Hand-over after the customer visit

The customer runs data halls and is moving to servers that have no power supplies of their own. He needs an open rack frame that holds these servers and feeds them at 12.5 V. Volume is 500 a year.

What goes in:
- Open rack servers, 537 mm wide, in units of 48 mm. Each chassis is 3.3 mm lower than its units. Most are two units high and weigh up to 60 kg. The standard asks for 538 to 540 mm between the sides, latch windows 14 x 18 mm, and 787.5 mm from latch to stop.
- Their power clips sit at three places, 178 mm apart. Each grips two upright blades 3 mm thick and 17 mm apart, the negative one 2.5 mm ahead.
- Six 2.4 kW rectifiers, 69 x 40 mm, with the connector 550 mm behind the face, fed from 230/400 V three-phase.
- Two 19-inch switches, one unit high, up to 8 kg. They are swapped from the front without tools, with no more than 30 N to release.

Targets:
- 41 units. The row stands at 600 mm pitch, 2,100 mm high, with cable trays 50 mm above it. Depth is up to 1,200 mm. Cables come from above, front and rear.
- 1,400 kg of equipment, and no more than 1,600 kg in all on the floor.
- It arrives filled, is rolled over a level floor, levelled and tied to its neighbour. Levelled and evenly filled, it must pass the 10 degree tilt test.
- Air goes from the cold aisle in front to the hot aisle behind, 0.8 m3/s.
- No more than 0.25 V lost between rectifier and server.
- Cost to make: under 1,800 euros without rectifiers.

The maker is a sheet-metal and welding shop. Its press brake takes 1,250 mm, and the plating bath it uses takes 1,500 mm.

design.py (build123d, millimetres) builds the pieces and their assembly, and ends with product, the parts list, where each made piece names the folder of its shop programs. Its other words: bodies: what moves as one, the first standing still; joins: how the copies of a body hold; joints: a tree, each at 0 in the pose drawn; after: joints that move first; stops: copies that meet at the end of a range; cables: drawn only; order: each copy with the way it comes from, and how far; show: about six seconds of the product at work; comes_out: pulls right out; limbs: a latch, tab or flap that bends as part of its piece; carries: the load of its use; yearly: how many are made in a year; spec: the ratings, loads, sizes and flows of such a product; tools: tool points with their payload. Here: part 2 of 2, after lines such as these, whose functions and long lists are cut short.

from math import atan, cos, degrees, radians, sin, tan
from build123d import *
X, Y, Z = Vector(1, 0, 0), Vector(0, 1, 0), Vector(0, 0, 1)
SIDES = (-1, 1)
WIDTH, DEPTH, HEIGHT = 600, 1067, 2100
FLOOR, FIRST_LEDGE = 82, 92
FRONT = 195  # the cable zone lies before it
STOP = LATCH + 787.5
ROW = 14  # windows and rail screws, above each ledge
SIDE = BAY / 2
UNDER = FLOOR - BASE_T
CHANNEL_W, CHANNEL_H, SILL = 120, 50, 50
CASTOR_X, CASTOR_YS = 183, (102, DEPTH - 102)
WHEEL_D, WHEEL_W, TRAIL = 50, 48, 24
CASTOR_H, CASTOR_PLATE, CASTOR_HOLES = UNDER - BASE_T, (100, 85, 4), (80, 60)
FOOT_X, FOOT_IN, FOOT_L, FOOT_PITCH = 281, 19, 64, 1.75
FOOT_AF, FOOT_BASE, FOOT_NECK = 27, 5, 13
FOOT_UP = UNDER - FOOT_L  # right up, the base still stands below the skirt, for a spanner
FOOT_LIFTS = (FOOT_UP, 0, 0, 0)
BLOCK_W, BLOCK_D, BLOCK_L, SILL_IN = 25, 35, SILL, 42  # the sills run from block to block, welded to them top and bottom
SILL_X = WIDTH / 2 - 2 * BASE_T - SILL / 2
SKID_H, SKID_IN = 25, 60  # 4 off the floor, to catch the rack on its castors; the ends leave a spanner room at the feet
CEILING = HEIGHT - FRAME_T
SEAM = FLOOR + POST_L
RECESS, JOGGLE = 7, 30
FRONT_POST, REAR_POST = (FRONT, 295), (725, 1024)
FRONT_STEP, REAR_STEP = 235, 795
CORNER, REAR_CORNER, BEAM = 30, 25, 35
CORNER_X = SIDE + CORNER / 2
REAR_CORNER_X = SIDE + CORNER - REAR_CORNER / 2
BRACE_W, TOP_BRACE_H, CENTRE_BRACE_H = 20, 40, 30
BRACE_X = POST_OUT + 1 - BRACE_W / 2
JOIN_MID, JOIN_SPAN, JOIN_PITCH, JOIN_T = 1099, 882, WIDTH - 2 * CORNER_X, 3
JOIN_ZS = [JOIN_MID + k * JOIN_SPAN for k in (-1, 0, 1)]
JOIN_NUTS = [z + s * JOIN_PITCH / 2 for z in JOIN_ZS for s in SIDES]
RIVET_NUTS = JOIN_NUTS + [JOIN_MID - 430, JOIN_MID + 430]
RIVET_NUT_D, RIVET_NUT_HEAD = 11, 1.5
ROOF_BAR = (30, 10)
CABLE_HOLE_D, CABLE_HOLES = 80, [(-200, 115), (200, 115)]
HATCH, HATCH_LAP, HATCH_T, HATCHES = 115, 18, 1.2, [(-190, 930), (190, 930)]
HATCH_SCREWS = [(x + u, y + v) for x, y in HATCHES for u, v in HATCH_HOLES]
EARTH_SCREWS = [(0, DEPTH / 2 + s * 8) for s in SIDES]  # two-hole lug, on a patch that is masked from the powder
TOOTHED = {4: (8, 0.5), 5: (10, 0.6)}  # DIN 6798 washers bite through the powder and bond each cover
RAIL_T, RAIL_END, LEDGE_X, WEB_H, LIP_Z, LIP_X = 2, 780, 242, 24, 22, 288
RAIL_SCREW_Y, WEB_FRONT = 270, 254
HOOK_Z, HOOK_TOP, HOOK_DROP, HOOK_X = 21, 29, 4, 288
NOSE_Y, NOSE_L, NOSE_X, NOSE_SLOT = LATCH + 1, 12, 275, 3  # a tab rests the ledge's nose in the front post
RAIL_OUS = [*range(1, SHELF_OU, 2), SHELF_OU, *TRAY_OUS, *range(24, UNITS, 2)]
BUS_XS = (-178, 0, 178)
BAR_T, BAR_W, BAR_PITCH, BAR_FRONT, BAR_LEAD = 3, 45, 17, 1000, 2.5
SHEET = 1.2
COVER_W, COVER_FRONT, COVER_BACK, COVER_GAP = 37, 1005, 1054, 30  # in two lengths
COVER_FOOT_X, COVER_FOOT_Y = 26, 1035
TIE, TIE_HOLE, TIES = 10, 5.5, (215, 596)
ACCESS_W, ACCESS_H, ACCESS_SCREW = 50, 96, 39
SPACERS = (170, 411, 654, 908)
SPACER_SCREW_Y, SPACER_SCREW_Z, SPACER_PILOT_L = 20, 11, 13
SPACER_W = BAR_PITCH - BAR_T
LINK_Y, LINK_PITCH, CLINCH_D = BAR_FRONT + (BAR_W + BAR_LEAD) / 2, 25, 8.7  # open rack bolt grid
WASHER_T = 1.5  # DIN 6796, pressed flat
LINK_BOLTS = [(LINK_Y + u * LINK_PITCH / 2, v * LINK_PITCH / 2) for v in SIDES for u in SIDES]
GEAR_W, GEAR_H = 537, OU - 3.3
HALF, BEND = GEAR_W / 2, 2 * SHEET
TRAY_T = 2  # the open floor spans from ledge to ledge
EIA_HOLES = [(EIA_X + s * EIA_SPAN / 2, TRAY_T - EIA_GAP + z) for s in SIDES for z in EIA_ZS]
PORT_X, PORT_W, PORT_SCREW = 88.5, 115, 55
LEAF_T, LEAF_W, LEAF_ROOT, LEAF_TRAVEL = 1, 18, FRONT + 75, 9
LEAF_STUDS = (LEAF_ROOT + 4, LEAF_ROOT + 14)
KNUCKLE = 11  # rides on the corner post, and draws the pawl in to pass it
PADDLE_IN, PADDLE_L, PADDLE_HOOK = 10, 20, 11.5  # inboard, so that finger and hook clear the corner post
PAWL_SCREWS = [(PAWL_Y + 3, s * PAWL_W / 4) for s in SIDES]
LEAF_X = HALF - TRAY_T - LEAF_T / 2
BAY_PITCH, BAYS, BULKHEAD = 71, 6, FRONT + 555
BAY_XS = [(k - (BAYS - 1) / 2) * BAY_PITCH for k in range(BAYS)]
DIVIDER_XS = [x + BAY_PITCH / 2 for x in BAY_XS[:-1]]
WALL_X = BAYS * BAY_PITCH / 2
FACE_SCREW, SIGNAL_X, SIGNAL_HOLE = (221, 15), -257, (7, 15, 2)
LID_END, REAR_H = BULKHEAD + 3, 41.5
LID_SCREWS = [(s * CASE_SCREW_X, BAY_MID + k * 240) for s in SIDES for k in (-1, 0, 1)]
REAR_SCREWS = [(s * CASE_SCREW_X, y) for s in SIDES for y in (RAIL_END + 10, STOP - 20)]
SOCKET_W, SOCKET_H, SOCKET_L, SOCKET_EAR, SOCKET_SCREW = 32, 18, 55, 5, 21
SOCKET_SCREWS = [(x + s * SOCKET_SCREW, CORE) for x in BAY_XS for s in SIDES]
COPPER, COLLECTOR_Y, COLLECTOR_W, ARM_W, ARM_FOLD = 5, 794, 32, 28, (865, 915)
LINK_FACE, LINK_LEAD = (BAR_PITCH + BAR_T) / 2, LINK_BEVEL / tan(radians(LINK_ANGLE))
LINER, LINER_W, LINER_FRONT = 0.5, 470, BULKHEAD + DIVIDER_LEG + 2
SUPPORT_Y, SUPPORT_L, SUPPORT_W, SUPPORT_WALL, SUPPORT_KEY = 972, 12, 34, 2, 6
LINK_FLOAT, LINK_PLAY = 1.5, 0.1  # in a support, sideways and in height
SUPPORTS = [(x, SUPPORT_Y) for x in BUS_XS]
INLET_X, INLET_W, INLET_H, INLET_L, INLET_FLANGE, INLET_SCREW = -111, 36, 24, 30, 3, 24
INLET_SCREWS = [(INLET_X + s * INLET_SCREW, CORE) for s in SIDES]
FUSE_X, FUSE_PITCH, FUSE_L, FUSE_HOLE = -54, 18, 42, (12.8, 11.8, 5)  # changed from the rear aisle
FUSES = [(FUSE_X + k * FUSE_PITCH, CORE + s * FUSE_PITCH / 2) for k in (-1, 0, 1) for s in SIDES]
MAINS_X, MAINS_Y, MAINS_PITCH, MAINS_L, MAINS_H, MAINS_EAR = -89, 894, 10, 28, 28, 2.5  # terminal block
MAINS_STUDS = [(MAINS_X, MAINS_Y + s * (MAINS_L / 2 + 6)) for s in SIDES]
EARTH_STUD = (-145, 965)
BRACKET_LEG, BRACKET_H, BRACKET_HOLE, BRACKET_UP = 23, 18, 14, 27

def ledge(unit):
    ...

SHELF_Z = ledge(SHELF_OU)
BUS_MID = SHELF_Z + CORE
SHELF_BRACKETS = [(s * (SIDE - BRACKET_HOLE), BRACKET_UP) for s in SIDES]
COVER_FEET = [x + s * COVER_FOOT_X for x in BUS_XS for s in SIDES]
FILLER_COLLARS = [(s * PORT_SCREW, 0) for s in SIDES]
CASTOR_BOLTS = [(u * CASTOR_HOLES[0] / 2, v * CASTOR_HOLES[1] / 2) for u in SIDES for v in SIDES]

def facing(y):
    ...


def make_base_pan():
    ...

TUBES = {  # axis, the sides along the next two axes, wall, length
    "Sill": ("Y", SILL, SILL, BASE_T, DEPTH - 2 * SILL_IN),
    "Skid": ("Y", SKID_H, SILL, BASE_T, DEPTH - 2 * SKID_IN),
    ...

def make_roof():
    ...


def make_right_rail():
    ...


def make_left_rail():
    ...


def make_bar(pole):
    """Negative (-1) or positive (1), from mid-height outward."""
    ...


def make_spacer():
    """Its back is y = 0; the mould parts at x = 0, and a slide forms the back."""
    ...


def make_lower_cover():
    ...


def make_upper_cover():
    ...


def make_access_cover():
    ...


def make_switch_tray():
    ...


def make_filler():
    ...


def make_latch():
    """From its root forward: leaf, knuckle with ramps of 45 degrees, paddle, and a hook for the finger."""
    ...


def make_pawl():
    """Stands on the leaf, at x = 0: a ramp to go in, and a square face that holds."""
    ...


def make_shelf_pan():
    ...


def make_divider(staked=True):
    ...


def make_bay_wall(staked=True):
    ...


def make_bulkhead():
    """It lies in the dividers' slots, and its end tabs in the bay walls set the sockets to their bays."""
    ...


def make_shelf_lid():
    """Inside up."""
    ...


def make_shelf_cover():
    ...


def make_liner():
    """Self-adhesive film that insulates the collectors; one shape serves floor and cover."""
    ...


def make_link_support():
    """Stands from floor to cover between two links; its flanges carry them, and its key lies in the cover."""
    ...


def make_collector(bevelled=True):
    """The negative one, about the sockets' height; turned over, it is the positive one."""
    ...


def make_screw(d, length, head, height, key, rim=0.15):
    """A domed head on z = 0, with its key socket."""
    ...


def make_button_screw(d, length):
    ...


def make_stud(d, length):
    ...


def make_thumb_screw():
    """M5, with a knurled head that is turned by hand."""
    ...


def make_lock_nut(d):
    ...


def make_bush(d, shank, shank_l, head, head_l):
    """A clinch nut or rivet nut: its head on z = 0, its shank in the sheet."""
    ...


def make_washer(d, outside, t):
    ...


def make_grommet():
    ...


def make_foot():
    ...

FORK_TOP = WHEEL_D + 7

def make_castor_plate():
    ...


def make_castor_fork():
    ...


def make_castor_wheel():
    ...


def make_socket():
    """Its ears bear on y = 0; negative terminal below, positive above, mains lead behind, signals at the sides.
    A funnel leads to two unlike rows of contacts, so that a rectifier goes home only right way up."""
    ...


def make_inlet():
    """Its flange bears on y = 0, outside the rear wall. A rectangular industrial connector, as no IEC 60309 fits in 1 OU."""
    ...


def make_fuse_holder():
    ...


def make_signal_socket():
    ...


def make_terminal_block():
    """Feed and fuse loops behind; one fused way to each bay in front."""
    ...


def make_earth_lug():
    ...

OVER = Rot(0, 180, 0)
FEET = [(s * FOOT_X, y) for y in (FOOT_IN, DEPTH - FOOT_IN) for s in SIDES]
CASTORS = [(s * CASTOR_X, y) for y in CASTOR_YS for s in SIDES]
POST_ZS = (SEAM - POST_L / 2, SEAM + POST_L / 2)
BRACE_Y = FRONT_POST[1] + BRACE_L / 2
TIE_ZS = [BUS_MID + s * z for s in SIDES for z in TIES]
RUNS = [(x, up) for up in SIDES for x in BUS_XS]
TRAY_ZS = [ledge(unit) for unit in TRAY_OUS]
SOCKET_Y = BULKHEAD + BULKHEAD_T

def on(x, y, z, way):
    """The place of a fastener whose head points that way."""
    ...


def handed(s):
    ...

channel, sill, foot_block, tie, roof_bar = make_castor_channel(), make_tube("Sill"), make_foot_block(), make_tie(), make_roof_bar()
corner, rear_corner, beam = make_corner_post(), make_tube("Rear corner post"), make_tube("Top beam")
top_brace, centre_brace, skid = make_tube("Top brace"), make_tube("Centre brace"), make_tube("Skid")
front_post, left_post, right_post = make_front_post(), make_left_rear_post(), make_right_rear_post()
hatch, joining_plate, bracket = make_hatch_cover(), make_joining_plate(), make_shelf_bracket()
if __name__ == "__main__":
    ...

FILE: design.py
    left_rail, right_rail = make_left_rail(), make_right_rail()
    negative, positive, spacer = make_bar(-1), make_bar(1), make_spacer()
    lower_cover, upper_cover, access_cover = make_lower_cover(), make_upper_cover(), make_access_cover()
    tray, filler, latch, pawl, thumb_screw = make_switch_tray(), make_filler(), make_latch(), make_pawl(), make_thumb_screw()

    divider, bay_wall, collector, socket = make_divider(), make_bay_wall(), make_collector(), make_socket()
    castor_plate, castor_fork, castor_wheel, foot = make_castor_plate(), make_castor_fork(), make_castor_wheel(), make_foot()
    m3, m4, m4_long, m5 = make_button_screw(3, 6), make_button_screw(4, 8), make_button_screw(4, 16), make_button_screw(5, 10)
    m6, m6_long, m8 = make_button_screw(6, 10), make_button_screw(6, 14), make_button_screw(8, 20)
    washer, grommet, m4_stud, m4_nut = make_washer(6, 14, WASHER_T), make_grommet(), make_stud(4, 10), make_lock_nut(4)
    toothed = {d: make_washer(d, *sizes) for d, sizes in TOOTHED.items()}
    bonding = {d: Pos(0, 0, TOOTHED[d][1]) * screw for d, screw in ((4, m4), (5, m5))}
    liner, support, fuse_holder = make_liner(), make_link_support(), make_fuse_holder()
    forming, tapping = make_screw(6, 12, 12, 4.6, 4.5, 0.45), make_screw(4.2, 13, 8, 3.5, 3, 0.5)
    castor_stud, castor_nut, latch_stud, latch_nut = make_stud(8, 20), make_lock_nut(8), make_stud(3, 8), make_lock_nut(3)
    rivet_nut, clinch_nut = make_bush(8, RIVET_NUT_D, 16, 16, RIVET_NUT_HEAD), make_bush(6, CLINCH_D, 0.9, 11, 4)
    bar_out, bar_in, cover_in = LINK_FACE, SPACER_W / 2, COVER_BACK - SHEET
    terminals = [on(x, COLLECTOR_Y, BUS_MID + s * (SOCKET_H / 2 + COPPER), s * Z) for s in SIDES for x in BAY_XS]
    links = [on(x + s * (bar_out + COPPER), y, BUS_MID + z, s * X) for s in SIDES for x in BUS_XS for y, z in LINK_BOLTS]
    hatches, earths = [on(x, y, HEIGHT + HATCH_T, Z) for x, y in HATCH_SCREWS], [on(x, y, HEIGHT, Z) for x, y in EARTH_SCREWS]
    cover_feet = [on(x, COVER_FOOT_Y, z, way) for z, way in ((FLOOR + SHEET, Z), (CEILING - ROOF_BAR[1] - SHEET, -Z)) for x in COVER_FEET]
    accesses = [on(x, COVER_BACK + SHEET, BUS_MID + s * ACCESS_SCREW, Y) for x in BUS_XS for s in SIDES]

    assembly = Compound(children=[
        Location() * make_base_pan(),  # Base pan-1
        *[Pos(0, y, UNDER) * channel for y in CASTOR_YS],  # Castor channel
        *[Pos(s * SILL_X, DEPTH / 2, UNDER - SILL / 2) * sill for s in SIDES],  # Sill
        *[Pos(s * SILL_X, DEPTH / 2, UNDER - SILL - SKID_H / 2) * skid for s in SIDES],  # Skid
        *[Pos(x, y, UNDER - BLOCK_L / 2) * Rot(0, 0, 180 * (y > DEPTH / 2)) * foot_block for x, y in FEET],  # Foot block
        *[Pos(s * CORNER_X, CORNER / 2, SEAM) * corner for s in SIDES],  # Corner post
        *[Pos(s * REAR_CORNER_X, DEPTH - REAR_CORNER / 2, SEAM) * rear_corner for s in SIDES],  # Rear corner post
        *[Pos(0, 0, z) * handed(s) * front_post for z in POST_ZS for s in SIDES],  # Front post
        *[Pos(0, 0, z) * left_post for z in POST_ZS],  # Left rear post
        *[Pos(0, 0, z) * right_post for z in POST_ZS],  # Right rear post
        *[Pos(s * BRACE_X, BRACE_Y, SEAM + 7) * centre_brace for s in SIDES],  # Centre brace
        *[Pos(s * BRACE_X, BRACE_Y, CEILING - TOP_BRACE_H / 2) * top_brace for s in SIDES],  # Top brace
        *[Pos(0, y + BEAM / 2, CEILING - BEAM / 2) * beam for y in (0, FRONT)],  # Top beam
        *[Pos(0, y, CEILING - ROOF_BAR[1] / 2) * roof_bar for y in (REAR_STEP + 30, COVER_FOOT_Y)],  # Roof bar
        *[Pos(0, COVER_BACK + TIE / 2, z) * tie for z in TIE_ZS],  # Tie
        Location() * make_roof(),  # Roof-1
        *[Pos(x, y, HEIGHT) * hatch for x, y in HATCHES],  # Hatch cover
        *[Pos(x, y, HEIGHT) * grommet for x, y in CABLE_HOLES],  # Grommet
        *[place * toothed[5] for place in hatches],  # Hatch washer
        *[place * bonding[5] for place in hatches],  # Hatch screw
        *[place * toothed[5] for place in earths],  # Earth washer
        *[place * bonding[5] for place in earths],  # Earth screw
        *[on(x + u, y + v, UNDER, -Z) * castor_stud for x, y in CASTORS for u, v in CASTOR_BOLTS],  # Castor stud
        *[on(x + u, y + v, CASTOR_H - CASTOR_PLATE[2], -Z) * castor_nut for x, y in CASTORS for u, v in CASTOR_BOLTS],  # Castor nut
        *[Pos(x, y) * castor_plate for x, y in CASTORS],  # Castor plate
        *[Pos(x, y) * castor_fork for x, y in CASTORS],  # Castor fork
        *[Pos(x, y - TRAIL, WHEEL_D / 2) * castor_wheel for x, y in CASTORS],  # Castor wheel
        *[Pos(x, y, lift) * foot for (x, y), lift in zip(FEET, FOOT_LIFTS)],  # Levelling foot
        *[on(s * CORNER_X, 0, z, -Y) * rivet_nut for s in SIDES for z in RIVET_NUTS],  # Rivet nut
        *[facing(-RIVET_NUT_HEAD).location * Pos(-CORNER_X, z) * joining_plate for z in JOIN_ZS],  # Joining plate
        *[on(-CORNER_X, -RIVET_NUT_HEAD - JOIN_T, z, -Y) * m8 for z in JOIN_NUTS],  # Joining screw
        *[Pos(0, 0, ledge(unit)) * left_rail for unit in RAIL_OUS],  # Left rail
        *[Pos(0, 0, ledge(unit)) * right_rail for unit in RAIL_OUS],  # Right rail
        *[on(s * (SIDE + RECESS - RAIL_T), RAIL_SCREW_Y, ledge(unit) + ROW, -s * X) * forming for s in SIDES for unit in RAIL_OUS],  # Rail screw
        *[Pos(x, 0, BUS_MID) * OVER * lower_cover for x in BUS_XS],  # Lower cover
        *[Pos(x, 0, BUS_MID) * upper_cover for x in BUS_XS],  # Upper cover
        *[place * toothed[5] for place in cover_feet],  # Cover washer
        *[place * bonding[5] for place in cover_feet],  # Cover screw
        *[on(x, COVER_BACK + TIE, z, Y) * m4_long for x in BUS_XS for z in TIE_ZS],  # Tie screw
        *[Pos(x - BAR_PITCH / 2, 0, BUS_MID) * handed(up) * negative for x, up in RUNS],  # Negative bar
        *[Pos(x + BAR_PITCH / 2, 0, BUS_MID) * handed(up) * positive for x, up in RUNS],  # Positive bar
        *[on(x + s * bar_in, y, BUS_MID + up * z, -s * X) * clinch_nut for x, up in RUNS for s in SIDES for y, z in LINK_BOLTS[2:]],  # Bar nut

        *[Pos(x, cover_in, BUS_MID + up * z) * spacer for x, up in RUNS for z in SPACERS],  # Spacer
        *[on(x + s * bar_out, cover_in - SPACER_SCREW_Y, BUS_MID + up * z - s * SPACER_SCREW_Z, s * X) * tapping
          for x, up in RUNS for s in SIDES for z in SPACERS],  # Bar screw
        *[on(x, COVER_BACK, BUS_MID + up * z, Y) * tapping for x, up in RUNS for z in SPACERS],  # Spacer screw
        *[Pos(x, 0, BUS_MID) * access_cover for x in BUS_XS],  # Access cover
        *[place * toothed[4] for place in accesses],  # Access washer
        *[place * bonding[4] for place in accesses],  # Access screw

        *[Pos(s * SIDE, STOP, SHELF_Z + BRACKET_UP) * handed(s) * bracket for s in SIDES],  # Shelf bracket
        *[on(s * (SIDE - RAIL_T), STOP + BRACKET_HOLE, SHELF_Z + BRACKET_UP, -s * X) * forming for s in SIDES],  # Bracket screw
        *[on(x, STOP + RAIL_T, SHELF_Z + z, Y) * m6 for x, z in SHELF_BRACKETS],  # Shelf screw
        *[on(x, STOP - SHEET, SHELF_Z + z, -Y) * clinch_nut for x, z in SHELF_BRACKETS],  # Shelf nut
        Pos(0, 0, SHELF_Z) * make_shelf_pan(),  # Shelf pan-1
        Pos(0, 0, SHELF_Z) * make_bulkhead(),  # Bulkhead-1
        *[Pos(x, 0, SHELF_Z + GEAR_H / 2) * divider for x in DIVIDER_XS],  # Divider
        *[Pos(s * WALL_X, 0, SHELF_Z + GEAR_H / 2) * handed(s) * bay_wall for s in SIDES],  # Bay wall
        Pos(0, 0, SHELF_Z + GEAR_H) * OVER * make_shelf_lid(),  # Shelf lid-1
        *[on(x, y, SHELF_Z + REAR_H + SHEET, Z) * m3 for x, y in LID_SCREWS],  # Lid screw
        Pos(0, 0, SHELF_Z + REAR_H) * make_shelf_cover(),  # Shelf cover-1
        *[on(s * FACE_SCREW[0], FRONT, SHELF_Z + FACE_SCREW[1], -Y) * m3 for s in SIDES],  # Face screw
        *[on(x, y, SHELF_Z + REAR_H + SHEET, Z) * m3 for x, y in REAR_SCREWS],  # Shelf cover screw
        *[Pos(0, 0, SHELF_Z + z) * liner for z in (SHEET, REAR_H - LINER)],  # Liner
        *[Pos(x, y, BUS_MID) * support for x, y in SUPPORTS],  # Link support
        facing(FRONT).location * Pos(SIGNAL_X, BUS_MID) * make_signal_socket(),  # Signal socket-1
        *[Pos(x, SOCKET_Y, BUS_MID) * socket for x in BAY_XS],  # Rectifier socket
        *[on(x, SOCKET_Y + SOCKET_EAR, BUS_MID, Y) * m4 for x, _ in SOCKET_SCREWS],  # Socket screw
        *[Pos(0, 0, BUS_MID) * handed(-s) * collector for s in SIDES],  # Collector
        *[place * washer for place in terminals],  # Terminal washer
        *[place * Pos(0, 0, WASHER_T) * m6_long for place in terminals],  # Terminal screw
        *[place * washer for place in links],  # Link washer
        *[place * Pos(0, 0, WASHER_T) * m6_long for place in links],  # Link screw
        Pos(INLET_X, STOP, BUS_MID) * make_inlet(),  # Mains inlet-1
        *[on(x, STOP + INLET_FLANGE, BUS_MID, Y) * m4 for x, _ in INLET_SCREWS],  # Inlet screw
        *[Plane((x, STOP, SHELF_Z + z), X, Y).location * fuse_holder for x, z in FUSES],  # Fuse holder
        Pos(MAINS_X, MAINS_Y, SHELF_Z + SHEET + LINER) * make_terminal_block(),  # Terminal block-1
        *[Pos(x, y, SHELF_Z) * m4_stud for x, y in MAINS_STUDS],  # Block stud
        *[Pos(x, y, SHELF_Z + SHEET + LINER + MAINS_EAR) * m4_nut for x, y in MAINS_STUDS],  # Block nut
        Pos(*EARTH_STUD, SHELF_Z) * m4_stud,  # Earth stud-1
        Pos(*EARTH_STUD, SHELF_Z + SHEET) * make_earth_lug(),  # Earth lug-1
        Pos(*EARTH_STUD, SHELF_Z + SHEET + 1) * m4_nut,  # Earth nut-1
        *[Pos(0, 0, z) * tray for z in TRAY_ZS],  # Switch tray
        *[on(x, FRONT, z + v, -Y) * thumb_screw for z in TRAY_ZS for x, v in EIA_HOLES[2::3]],  # Switch screw
        *[Pos(0, 0, z + ROW) * handed(s) * latch for z in TRAY_ZS for s in SIDES],  # Latch
        *[Pos(s * (HALF - TRAY_T), 0, z + ROW) * handed(s) * pawl for z in TRAY_ZS for s in SIDES],  # Pawl
        *[on(s * (LEAF_X - LEAF_T / 2), y, z + ROW + v, -s * X) * m3 for z in TRAY_ZS for s in SIDES for y, v in PAWL_SCREWS],  # Pawl screw, thread lock
        *[on(s * HALF, y, z + ROW, -s * X) * latch_stud for z in TRAY_ZS for s in SIDES for y in LEAF_STUDS],  # Latch stud
        *[on(s * (LEAF_X - LEAF_T / 2), y, z + ROW, -s * X) * latch_nut for z in TRAY_ZS for s in SIDES for y in LEAF_STUDS],  # Latch nut
        *[facing(STOP - TRAY_T).location * Pos(s * PORT_X, TRAY_ZS[0] + GEAR_H / 2) * Rot(0, 0, 90 - 90 * s) * filler for s in SIDES],  # Filler
        *[on(s * PORT_X + u, STOP, TRAY_ZS[0] + GEAR_H / 2, Y) * m3 for s in SIDES for u, _ in FILLER_COLLARS],  # Filler screw
    ])


# ---- Product

def copies(name, first, last=None):
    """copies("Tie", 4): all four; copies("Tie", 3, 4): the third and fourth."""
    return [f"{name}-{k}" for k in (range(first, last + 1) if last else range(1, first + 1))]


def made(material, finish, *names, **more):
    return {name: {"folder": name.lower().replace(" ", "_"), "material": material, "finish": finish, **more} for name in names}


def bought(size, *names, **more):
    return {name: {"bought": size, **more} for name in names}


def thread(male, d, pitch, start, end):
    return {"male": male, "d": d, "pitch": pitch, "from": start, "to": end}


def put(names, way, travel):
    return {"put": names, "from": way, "travel": travel}


def slid(names, *moves):
    return {"put": names, "path": moves}


def joined(kind, first, *others):
    return [[first, other, kind] for other in others]


BLACK, ZINC, RAILS = "#323232 paint", "zinc steel", len(RAIL_OUS)
CASTOR = "low swivel castor, wheel 50 x 48, plate 100 x 85, 500 kg"
TERMINAL_Y = COLLECTOR_Y - SOCKET_Y
LATCHES = [(f"{tray} {side} latch", (s, z + ROW)) for tray, z in zip(("lower", "upper"), TRAY_ZS) for side, s in (("left", -1), ("right", 1))]
LATCH_SWING = degrees(atan(LEAF_TRAVEL / (LEAF_ROOT - FRONT)))
REAR_POSTS = {-1: "Left rear post", 1: "Right rear post"}

welds = joined("weld", "Base pan-1", *copies("Castor channel", 2), *copies("Sill", 2), *copies("Foot block", 4), *copies("Corner post", 2),
               *copies("Rear corner post", 2), *copies("Front post", 2), "Left rear post-1", "Right rear post-1")  # MIG
welds += joined("weld", "Roof-1", *copies("Corner post", 2), *copies("Rear corner post", 2), *copies("Front post", 3, 4),
                "Left rear post-2", "Right rear post-2", *copies("Top beam", 2), *copies("Roof bar", 2))
for k, s in enumerate(SIDES, 1):
    low, high, rear_low, rear_high = f"Front post-{k}", f"Front post-{k + 2}", *copies(REAR_POSTS[s], 2)
    welds += joined("weld", low, high) + joined("weld", rear_low, rear_high)  # butt seams, ground flush
    welds += joined("weld", f"Sill-{k}", *copies("Castor channel", 2), f"Foot block-{k}", f"Foot block-{k + 2}", f"Skid-{k}")
    welds += joined("weld", f"Centre brace-{k}", low, high, rear_low, rear_high) + joined("weld", f"Top brace-{k}", high, rear_high)
    welds += joined("weld", "Top beam-1", f"Corner post-{k}") + joined("weld", "Top beam-2", high) + joined("weld", "Roof bar-1", rear_high)
    welds += joined("weld", f"Rear corner post-{k}", *copies("Tie", 4))
PARTITIONS = copies("Divider", BAYS - 1) + copies("Bay wall", 2)


def busbar_group(k, cover):
    """Half a run: two bars on their spacers, in their cover."""
    n, steps = len(SPACERS), []
    for j, (pole, s) in enumerate(zip(("Negative", "Positive"), SIDES), 2 * k - 1):
        steps += [{"group": f"{pole} {k}", "steps": [{"put": [f"{pole} bar-{k}"]}, put(copies("Bar nut", 2 * j - 1, 2 * j), -s * X, 10)]},
                  put([f"@{pole} {k}"], s * X, 20), put(copies("Bar screw", n * j - n + 1, n * j), s * X, 20)]
    return {"group": f"run {k}", "steps": [{"put": copies("Spacer", n * k - n + 1, n * k)}, *steps,
                                           put([cover], Y, 60), put(copies("Spacer screw", n * k - n + 1, n * k), Y, 20)]}


def rail_step(name, s, unit):
    """Tail raised, a rail goes in sideways with its nose tab; then its hook drops."""
    tilt = degrees((HOOK_DROP + 0.5) / (RAIL_END - NOSE_Y))
    return slid([name], -40 * s * X, -REAR_POST[1] * Y) | {"turn": {"at": [s * SIDE, NOSE_Y, ledge(unit) - RAIL_T], "axis": X, "angle": tilt}}


def pawl_of(n):
    return [f"Pawl-{n}", *copies("Pawl screw, thread lock", 2 * n - 1, 2 * n)]


def tray_steps(k):
    bench, latches = [{"put": [f"Switch tray-{k}"]}, put(copies("Switch screw", 2 * k - 1, 2 * k), -Y, 15)], []
    for n, s in zip((2 * k - 1, 2 * k), SIDES):
        bench += [put(copies("Latch stud", 2 * n - 1, 2 * n), s * X, 10)]
        latches += [{"group": f"latch {n}", "steps": [{"put": [f"Latch-{n}"]}, put(pawl_of(n)[:1], s * X, 10), put(pawl_of(n)[1:], -s * X, 10)]},
                    slid([f"@latch {n}"], -7 * s * X, -400 * Y), slid(copies("Latch nut", 2 * n - 1, 2 * n), -80 * s * X, -400 * Y)]
    if k == 1:
        bench += [slid(copies("Filler", 2), -20 * Y, 60 * Z), put(copies("Filler screw", 4), Y, 10)]
    return [{"group": f"tray {k}", "steps": bench}, put([f"@tray {k}"], -Y, DEPTH), *latches]


def mains_lead(k):
    start, end, turn = BAY_XS[k], MAINS_X + (k - (BAYS - 1) / 2) * MAINS_PITCH, SOCKET_Y + SOCKET_L + (22, 12, 18, 28, 38, 48)[k]
    way = X if end > start else -X
    middle = [([x, turn, BUS_MID], way) for x in ([(start + end) / 2] if abs(end - start) < 100 else (start + 18 * way.X, end - 18 * way.X))]
    return cable(6, "black rubber", ([start, SOCKET_Y + SOCKET_L, BUS_MID], Y), *(middle if k != 1 else []), ([end, MAINS_Y - MAINS_L / 2, BUS_MID], Y))


def cable(d, finish, *through):
    return {"d": d, "finish": finish, "through": [["frame", at, way] for at, way in through]}


product = {
    "name": "Open rack frame, 41 OU, with 12 V busbars, power shelf and switch trays",
    "yearly": 500,
    "pieces": {
        **made("mild steel S235", BLACK, "Base pan", "Castor channel", "Foot block", "Tie", "Roof bar", *TUBES),
        **made("structural steel S355", BLACK, "Front post", "Left rear post", "Right rear post"),
        **made("steel DC01", BLACK, "Roof", "Hatch cover", "Lower cover", "Upper cover", "Access cover"),
        **made("steel DC01", ZINC, "Joining plate"),
        **made("galvanised steel DX51D", ZINC, "Left rail", "Right rail", "Switch tray", "Filler"),
        **made("galvanised steel DX51D", ZINC, "Shelf bracket", "Shelf pan", "Bulkhead", "Shelf lid", "Shelf cover"),
        **made("galvanised steel DX51D", ZINC, "Divider", "Bay wall", set=True),
        **made("copper", "nickel", "Negative bar", "Positive bar", "Collector"),
        **made("PA6-GF30 V0", "black plastic", "Spacer", "Link support"),
        **made("PC V0", "black plastic", "Liner"),
        **made("stainless spring steel 301", "stainless steel", "Latch"),
        **made("stainless steel 304", "stainless steel", "Pawl"),
        **bought("ISO7380 M3x6", "Pawl screw, thread lock", "Face screw", "Lid screw", "Shelf cover screw", "Filler screw", finish=ZINC),
        **bought("ISO7380 M4x8", "Socket screw", "Inlet screw", finish=ZINC),
        **bought("ISO7380 M4x8", "Access screw", finish="blackened steel"),
        **bought("ISO7380 M4x16", "Tie screw", finish="blackened steel"),
        **bought("ISO7380 M5x10", "Hatch screw", "Cover screw", finish="blackened steel"),
        **bought("ISO7380 M5x10", "Earth screw", finish=ZINC),
        **bought("toothed lock washer DIN 6798 A 5.3", "Hatch washer", "Earth washer", "Cover washer", finish=ZINC, material="spring steel", grams=0.2),
        **bought("toothed lock washer DIN 6798 A 4.3", "Access washer", finish=ZINC, material="spring steel", grams=0.1),
        **bought("ISO7380 M6x10", "Shelf screw", finish=ZINC),
        **bought("ISO7380 M6x14", "Terminal screw", "Link screw", finish=ZINC),
        **bought("conical spring washer DIN 6796, 6.4 x 14 x 1.5", "Terminal washer", "Link washer", finish=ZINC, material="spring steel", grams=1.4),
        **bought("open grommet for a hole of 80 in sheet of 2", "Grommet", finish="black rubber", material="rubber EPDM", grams=16),
        **bought("ISO7380 M8x20", "Joining screw", finish=ZINC),
        **bought("knurled thumb screw M5 x 10, head 12 x 10", "Switch screw", finish=ZINC, material="steel", grams=10,
                 threads=[thread(True, 5, 0.8, [0, 0, 0], [0, 0, -10])]),
        **bought("TAPPING 4.2x13", "Bar screw", "Spacer screw", finish="blackened steel"),
        **bought("DIN 7500 thread-forming pan screw M6 x 12, hexalobular", "Rail screw", "Bracket screw", finish=ZINC,
                 material="steel", grams=4.5, threads=[thread(True, 6, -1, [0, 0, 0], [0, 0, -12])]),
        **bought("STUD M8x20", "Castor stud"), **bought("ISO7040 M8", "Castor nut"),
        **bought("STUD M3x8", "Latch stud"), **bought("ISO10511 M3", "Latch nut"),
        **bought("STUD M4x10", "Earth stud", "Block stud"), **bought("ISO10511 M4", "Earth nut", "Block nut"),
        **bought("CLINCH M6", "Bar nut", "Shelf nut"),
        **bought("blind rivet nut M8, flat head", "Rivet nut", finish=BLACK, material="steel", grams=7, threads=[thread(False, 8, 1.25, [0, 0, RIVET_NUT_HEAD], [0, 0, -16])]),
        **bought(CASTOR, "Castor plate", "Castor fork", finish="blackened steel", material="steel", grams=350),
        **bought(CASTOR, "Castor wheel", finish="#323232 plastic", material="PA6", grams=130),
        **bought("levelling foot M12, hexagon base 27 across flats", "Levelling foot", finish="blackened steel", material="steel", grams=90,
                 threads=[thread(True, 12, FOOT_PITCH, [0, 0, FOOT_NECK], [0, 0, FOOT_L])]),
        **bought("rectifier blind-mate socket, 12 V 200 A, 250 V 16 A and 8 signals, keyed, shrouded, V0", "Rectifier socket",
                 finish="grey plastic", material="PBT-GF30 V0", grams=90,
                 threads=[thread(False, 6, 1, [0, TERMINAL_Y, s * SOCKET_H / 2], [0, TERMINAL_Y, s * (SOCKET_H / 2 - 8)]) for s in SIDES]),
        **bought("lever-locked panel inlet 3P+N+PE 400 V 32 A, keyed, shrouded, V0", "Mains inlet", finish="grey plastic", material="PBT-GF30 V0", grams=70),
        **bought("distribution terminal block 400 V 32 A, with neutral and earth, shrouded, V0", "Terminal block", finish="grey plastic", material="PBT-GF30 V0", grams=80),
        **bought("snap-in panel fuse holder with fuse 6.3 x 32, 16 A 250 V, touch-safe, V0", "Fuse holder", finish="black plastic", material="PA6 V0", grams=10),
        **bought("snap-in panel socket, 8 signals, V0", "Signal socket", finish="grey plastic", material="PA6 V0", grams=3),
        **bought("toothed ring terminal M4, 4 mm2", "Earth lug", finish="tin", material="copper", grams=2),
    },
    "bodies": {
        "frame": ["Base pan-1"],
        "lower tray": ["Switch tray-1", *copies("Latch", 2), *pawl_of(1), *pawl_of(2), *copies("Latch stud", 4), *copies("Latch nut", 4),
                       *copies("Filler", 2), *copies("Filler screw", 4), *copies("Switch screw", 2)],
        "upper tray": ["Switch tray-2", *copies("Latch", 3, 4), *pawl_of(3), *pawl_of(4), *copies("Latch stud", 5, 8), *copies("Latch nut", 5, 8),
                       *copies("Switch screw", 3, 4)],
        **{f"{body} {k}": [f"{piece}-{k}"] for body, piece in (("foot", "Levelling foot"), ("fork", "Castor fork"), ("wheel", "Castor wheel")) for k in range(1, 5)},
    },
    "joins": [
        *welds,
        *[[f"Castor stud-{k + 1}", f"Castor channel-{k // 8 + 1}", "press"] for k in range(16)],
        *[[f"Rivet nut-{k + 1}", f"Corner post-{k // len(RIVET_NUTS) + 1}", "crimp"] for k in range(2 * len(RIVET_NUTS))],
        *[[f"Bar nut-{k + 1}", f"{('Negative', 'Positive')[k // 2 % 2]} bar-{k // 4 + 1}", "press"] for k in range(4 * len(RUNS))],
        *[[f"Latch stud-{k + 1}", f"Switch tray-{k // 4 + 1}", "press"] for k in range(8)],
        *joined("press", "Shelf pan-1", "Earth stud-1", *copies("Block stud", 2), *copies("Shelf nut", 2)),
        *[[name, sheet, "stake"] for name in PARTITIONS for sheet in ("Shelf pan-1", "Shelf lid-1")],
        *joined("glue", "Liner-1", "Shelf pan-1"), *joined("glue", "Liner-2", "Shelf cover-1"),
        *joined("snap", "Shelf pan-1", "Signal socket-1", *copies("Fuse holder", BAYS)),
        *joined("snap", "Roof-1", *copies("Grommet", 2)),
    ],
    "limbs": [{"name": name, "of": f"Latch-{k}", "box": [[LEAF_X - PADDLE_IN - 2, FRONT - 60, -LEAF_W], [LEAF_X + KNUCKLE + 2, LEAF_ROOT, LEAF_W]],
               "at": [s * LEAF_X, LEAF_ROOT, z], "axis": -s * Z, "range": [0, LATCH_SWING], "with": pawl_of(k)} for k, (name, (s, z)) in enumerate(LATCHES, 1)],
    "joints": [
        *[{"name": f"{tray} tray", "type": "slide", "on": "frame", "moves": f"{tray} tray", "at": [0, FRONT, z], "axis": -Y, "range": [0, STOP - FRONT],
           "comes_out": True, "after": {name: LATCH_SWING for name, _ in LATCHES if name.startswith(tray)}} for tray, z in zip(("lower", "upper"), TRAY_ZS)],
        # A foot's range ends at the floor; turned on, it lifts the rack by 23 with 12 of thread left, and at last comes out
        *[{"name": f"foot {k}", "type": "screw", "on": "frame", "moves": f"foot {k}", "at": [x, y, 0], "axis": Z, "pitch": FOOT_PITCH,
           "range": [360 * (mm - lift) / FOOT_PITCH for mm in (0, FOOT_UP)]} for k, ((x, y), lift) in enumerate(zip(FEET, FOOT_LIFTS), 1)],
        *[{"name": f"swivel {k}", "type": "hinge", "on": "frame", "moves": f"fork {k}", "at": [x, y, FORK_TOP], "axis": Z} for k, (x, y) in enumerate(CASTORS, 1)],
        *[{"name": f"wheel {k}", "type": "hinge", "on": f"fork {k}", "moves": f"wheel {k}", "at": [x, y - TRAIL, WHEEL_D / 2], "axis": X} for k, (x, y) in enumerate(CASTORS, 1)],
    ],
    "stops": [
        *[{"joint": f"{tray} tray", "at": 0, "between": [f"Switch tray-{k}", "Right rear post-2"]} for k, tray in enumerate(("lower", "upper"), 1)],
        *[{"joint": name, "at": LATCH_SWING, "between": [name, f"Switch tray-{k // 2 + 1}"]} for k, (name, _) in enumerate(LATCHES)],
    ],

    "cables": [
        *[mains_lead(k) for k in range(BAYS)],  # line, neutral and earth, three cores of 1.5 mm2 in a sleeve
        cable(12, "black rubber", ([INLET_X, MAINS_Y + MAINS_L / 2, BUS_MID], Y), ([INLET_X, STOP - INLET_L, BUS_MID], Y)),  # feed, five cores of 4 mm2
        *[cable(5, "black rubber", ([MAINS_X + (k // 2 + 0.5) * MAINS_PITCH, MAINS_Y + MAINS_L / 2, BUS_MID + (k % 2 - 0.5) * MAINS_PITCH], Y),
                ([x, STOP - FUSE_L, SHELF_Z + z], Y)) for k, (x, z) in enumerate(FUSES)],  # line to each fuse and back, two cores of 1.5 mm2
        cable(4, "green plastic", ([EARTH_STUD[0], EARTH_STUD[1] - 18, SHELF_Z + SHEET + 2.5], -Y),  # earth
              ([INLET_X - 24, STOP - 62, BUS_MID - 12], X), ([INLET_X - 13, STOP - INLET_L, BUS_MID - 8], Y)),
        # Current share, sense, enable and PMBus run from socket to socket, and to the site's rack manager
        *[cable(4, "grey plastic", ([x + SOCKET_W / 2, COLLECTOR_Y, BUS_MID], X), ([x + BAY_PITCH - SOCKET_W / 2, COLLECTOR_Y, BUS_MID], X)) for x in BAY_XS[:-1]],
        cable(4, "grey plastic", ([SIGNAL_X, FRONT + 16, BUS_MID], Y), ([SIGNAL_X, BULKHEAD, BUS_MID], Y), ([BAY_XS[0] - SOCKET_W / 2, COLLECTOR_Y, BUS_MID], X)),
    ],
    "order": [
        {"put": ["Base pan-1"]},
        *[step for k in (1, 2) for step in (
            {"group": f"channel {k}", "steps": [{"put": [f"Castor channel-{k}"]}, put(copies("Castor stud", 8 * k - 7, 8 * k), Z, 25)]}, put([f"@channel {k}"], -Z, 80))],
        *[step for k in (1, 2) for step in (  # the blocks and skid are welded on first, while the torch reaches them
            {"group": f"sill {k}", "steps": [{"put": [f"Sill-{k}"]}, put([f"Foot block-{k}"], -Y, 20), put([f"Foot block-{k + 2}"], Y, 20),
                                             put([f"Skid-{k}"], -Z, 20)]},
            put([f"@sill {k}"], -Z, 60))],
        put(copies("Front post", 2) + ["Left rear post-1", "Right rear post-1"], Z, 50),
        put(copies("Front post", 3, 4) + ["Left rear post-2", "Right rear post-2"], Z, 50),
        put(copies("Corner post", 2) + copies("Rear corner post", 2), Z, 50),
        put(["Centre brace-1", "Top brace-1"], -X, 40), put(["Centre brace-2", "Top brace-2"], X, 40),
        put(copies("Tie", 4), Y, 30), put(copies("Top beam", 2) + copies("Roof bar", 2), Z, 50), put(["Roof-1"], Z, 60),  # then the frame is coated
        *[put([f"Castor plate-{k}", f"Castor fork-{k}", f"Castor wheel-{k}"], -Z, 80) for k in range(1, 5)],
        put(copies("Castor nut", 16), -Z, 80), put(copies("Levelling foot", 4), -Z, 70),
        put(copies("Rivet nut", 2 * len(RIVET_NUTS)), -Y, 25), put(copies("Joining plate", 3), -Y, 10), put(copies("Joining screw", 6), -Y, 30),
        put(copies("Hatch cover", 2) + copies("Grommet", 2), Z, 10),
        put(copies("Hatch washer", 4) + copies("Earth washer", 2), Z, 5), put(copies("Hatch screw", 4) + copies("Earth screw", 2), Z, 15),
        slid(copies("Shelf bracket", 2), 30 * Y, 60 * Y),
        slid(["Bracket screw-1"], 60 * X, 80 * Y), slid(["Bracket screw-2"], -60 * X, 80 * Y),
        *[step for k in (1, 2, 3) for step in (
            busbar_group(k + 3, f"Upper cover-{k}"), slid([f"@run {k + 3}"], -100 * Y, -60 * Z, -DEPTH * Y),
            busbar_group(k, f"Lower cover-{k}"), put([f"@run {k}"], -Y, DEPTH))],

        *[step for name in ("Cover washer", "Cover screw") for step in (slid(copies(name, 6), 20 * Z, 50 * Y), slid(copies(name, 7, 12), -60 * Z, 50 * Y))],
        put(copies("Tie screw", 12), Y, 20),
        *[rail_step(f"{hand} rail-{k}", s, unit) for hand, s in zip(("Left", "Right"), SIDES) for k, unit in enumerate(RAIL_OUS, 1)],
        slid(copies("Rail screw", RAILS), 60 * X, -300 * Y), slid(copies("Rail screw", RAILS + 1, 2 * RAILS), -60 * X, -300 * Y),
        {"group": "shelf", "steps": [
            {"put": ["Shelf pan-1"]}, put(["Earth stud-1", *copies("Block stud", 2)], -Z, 15), slid(copies("Shelf nut", 2), -10 * Y),
            {"group": "bays", "steps": [{"put": ["Bulkhead-1"]}, put(["Bay wall-1"], -X, 10), put(["Bay wall-2"], X, 10)]},
            put(["@bays"], Z, 50), put(copies("Divider", BAYS - 1), Z, 50),
            put(["Signal socket-1"], -Y, 20), put(["Shelf lid-1"], Z, 10),  # then the tabs are staked
            put(copies("Lid screw", 6), Z, 10), put(copies("Face screw", 2), -Y, 10), put(["Liner-1"], Z, 50),
            {"group": "sockets", "steps": [{"put": ["Collector-1"]}, put(copies("Rectifier socket", BAYS), Z, 50),
                                           put(copies("Terminal washer", BAYS), -Z, 5), put(copies("Terminal screw", BAYS), -Z, 15)]},
            slid(["@sockets"], 10 * Y, 50 * Z), slid(copies("Socket screw", 2 * BAYS), 12 * Y, 40 * Z),
            put(["Terminal block-1"], Z, 50), put(copies("Block nut", 2), Z, 50),
            put(["Collector-2"], Z, 50), put(copies("Terminal washer", BAYS + 1, 2 * BAYS), Z, 10), put(copies("Terminal screw", BAYS + 1, 2 * BAYS), Z, 20),
            slid(copies("Link support", 3), LINK_PLAY / 2 * Z, (ARM_FOLD[0] - 2 * SUPPORT_L - SUPPORT_Y) * Y, 50 * Z),
            put(["Earth lug-1"], Z, 50), put(["Earth nut-1"], Z, 50),
            put(["Mains inlet-1", *copies("Fuse holder", BAYS)], Y, 100), put(copies("Inlet screw", 2), Y, 60),
            {"group": "cover", "steps": [{"put": ["Shelf cover-1"]}, put(["Liner-2"], -Z, 5)]}, put(["@cover"], Z, 10), put(copies("Shelf cover screw", 4), Z, 10)]},
        put(["@shelf"], -Y, DEPTH), put(copies("Shelf screw", 2), Y, 90),
        slid(copies("Link washer", 12), -15 * X, 70 * Y), slid(copies("Link washer", 13, 24), 15 * X, 70 * Y),
        slid(copies("Link screw", 12), -25 * X, 70 * Y), slid(copies("Link screw", 13, 24), 25 * X, 70 * Y),
        put(copies("Access cover", 3), Y, 80), put(copies("Access washer", 6), Y, 25), put(copies("Access screw", 6), Y, 25),
        *tray_steps(1), *tray_steps(2),
    ],
    "show": [
        {"move": {"foot 1": -360 * FOOT_LIFTS[0] / FOOT_PITCH}, "seconds": 1.2},
        {"move": {name: LATCH_SWING for name, _ in LATCHES[2:]}, "seconds": 0.5},
        {"move": {"upper tray": 450}, "seconds": 1.8},
        {"move": {"upper tray": 0}, "seconds": 1.8},
        {"move": {name: 0 for name, _ in LATCHES[2:]}, "seconds": 0.5},
    ],
    "carries": [{"on": ["Left rail-5", "Right rail-5"], "newtons": 700}, {"on": ["Left rail-20", "Right rail-20"], "newtons": 700},
                {"on": ["Switch tray-2"], "newtons": 100}],
    "spec": {
        "size": [WIDTH, DEPTH, HEIGHT], "rated_kg": 1400, "volts": 400, "watts": 14400,
        "live": {name: 12.5 for name in (*copies("Positive bar", len(RUNS)), "Collector-2")},
        "mates": [["Front post-1", "open rack frame"], ["Switch tray-2", "open rack 1OU"], ["Shelf pan-1", "open rack 1OU"]],
        "swap": {"pull": -Y, "grip": "Latch-4", "release": "upper right latch", "tools": False},
        "air": {"in": -Y, "watts": 14400, "rise": 15},
        "amps": {"Negative bar-2": 384, "Positive bar-2": 384, "Collector-1": 384},
    },
}
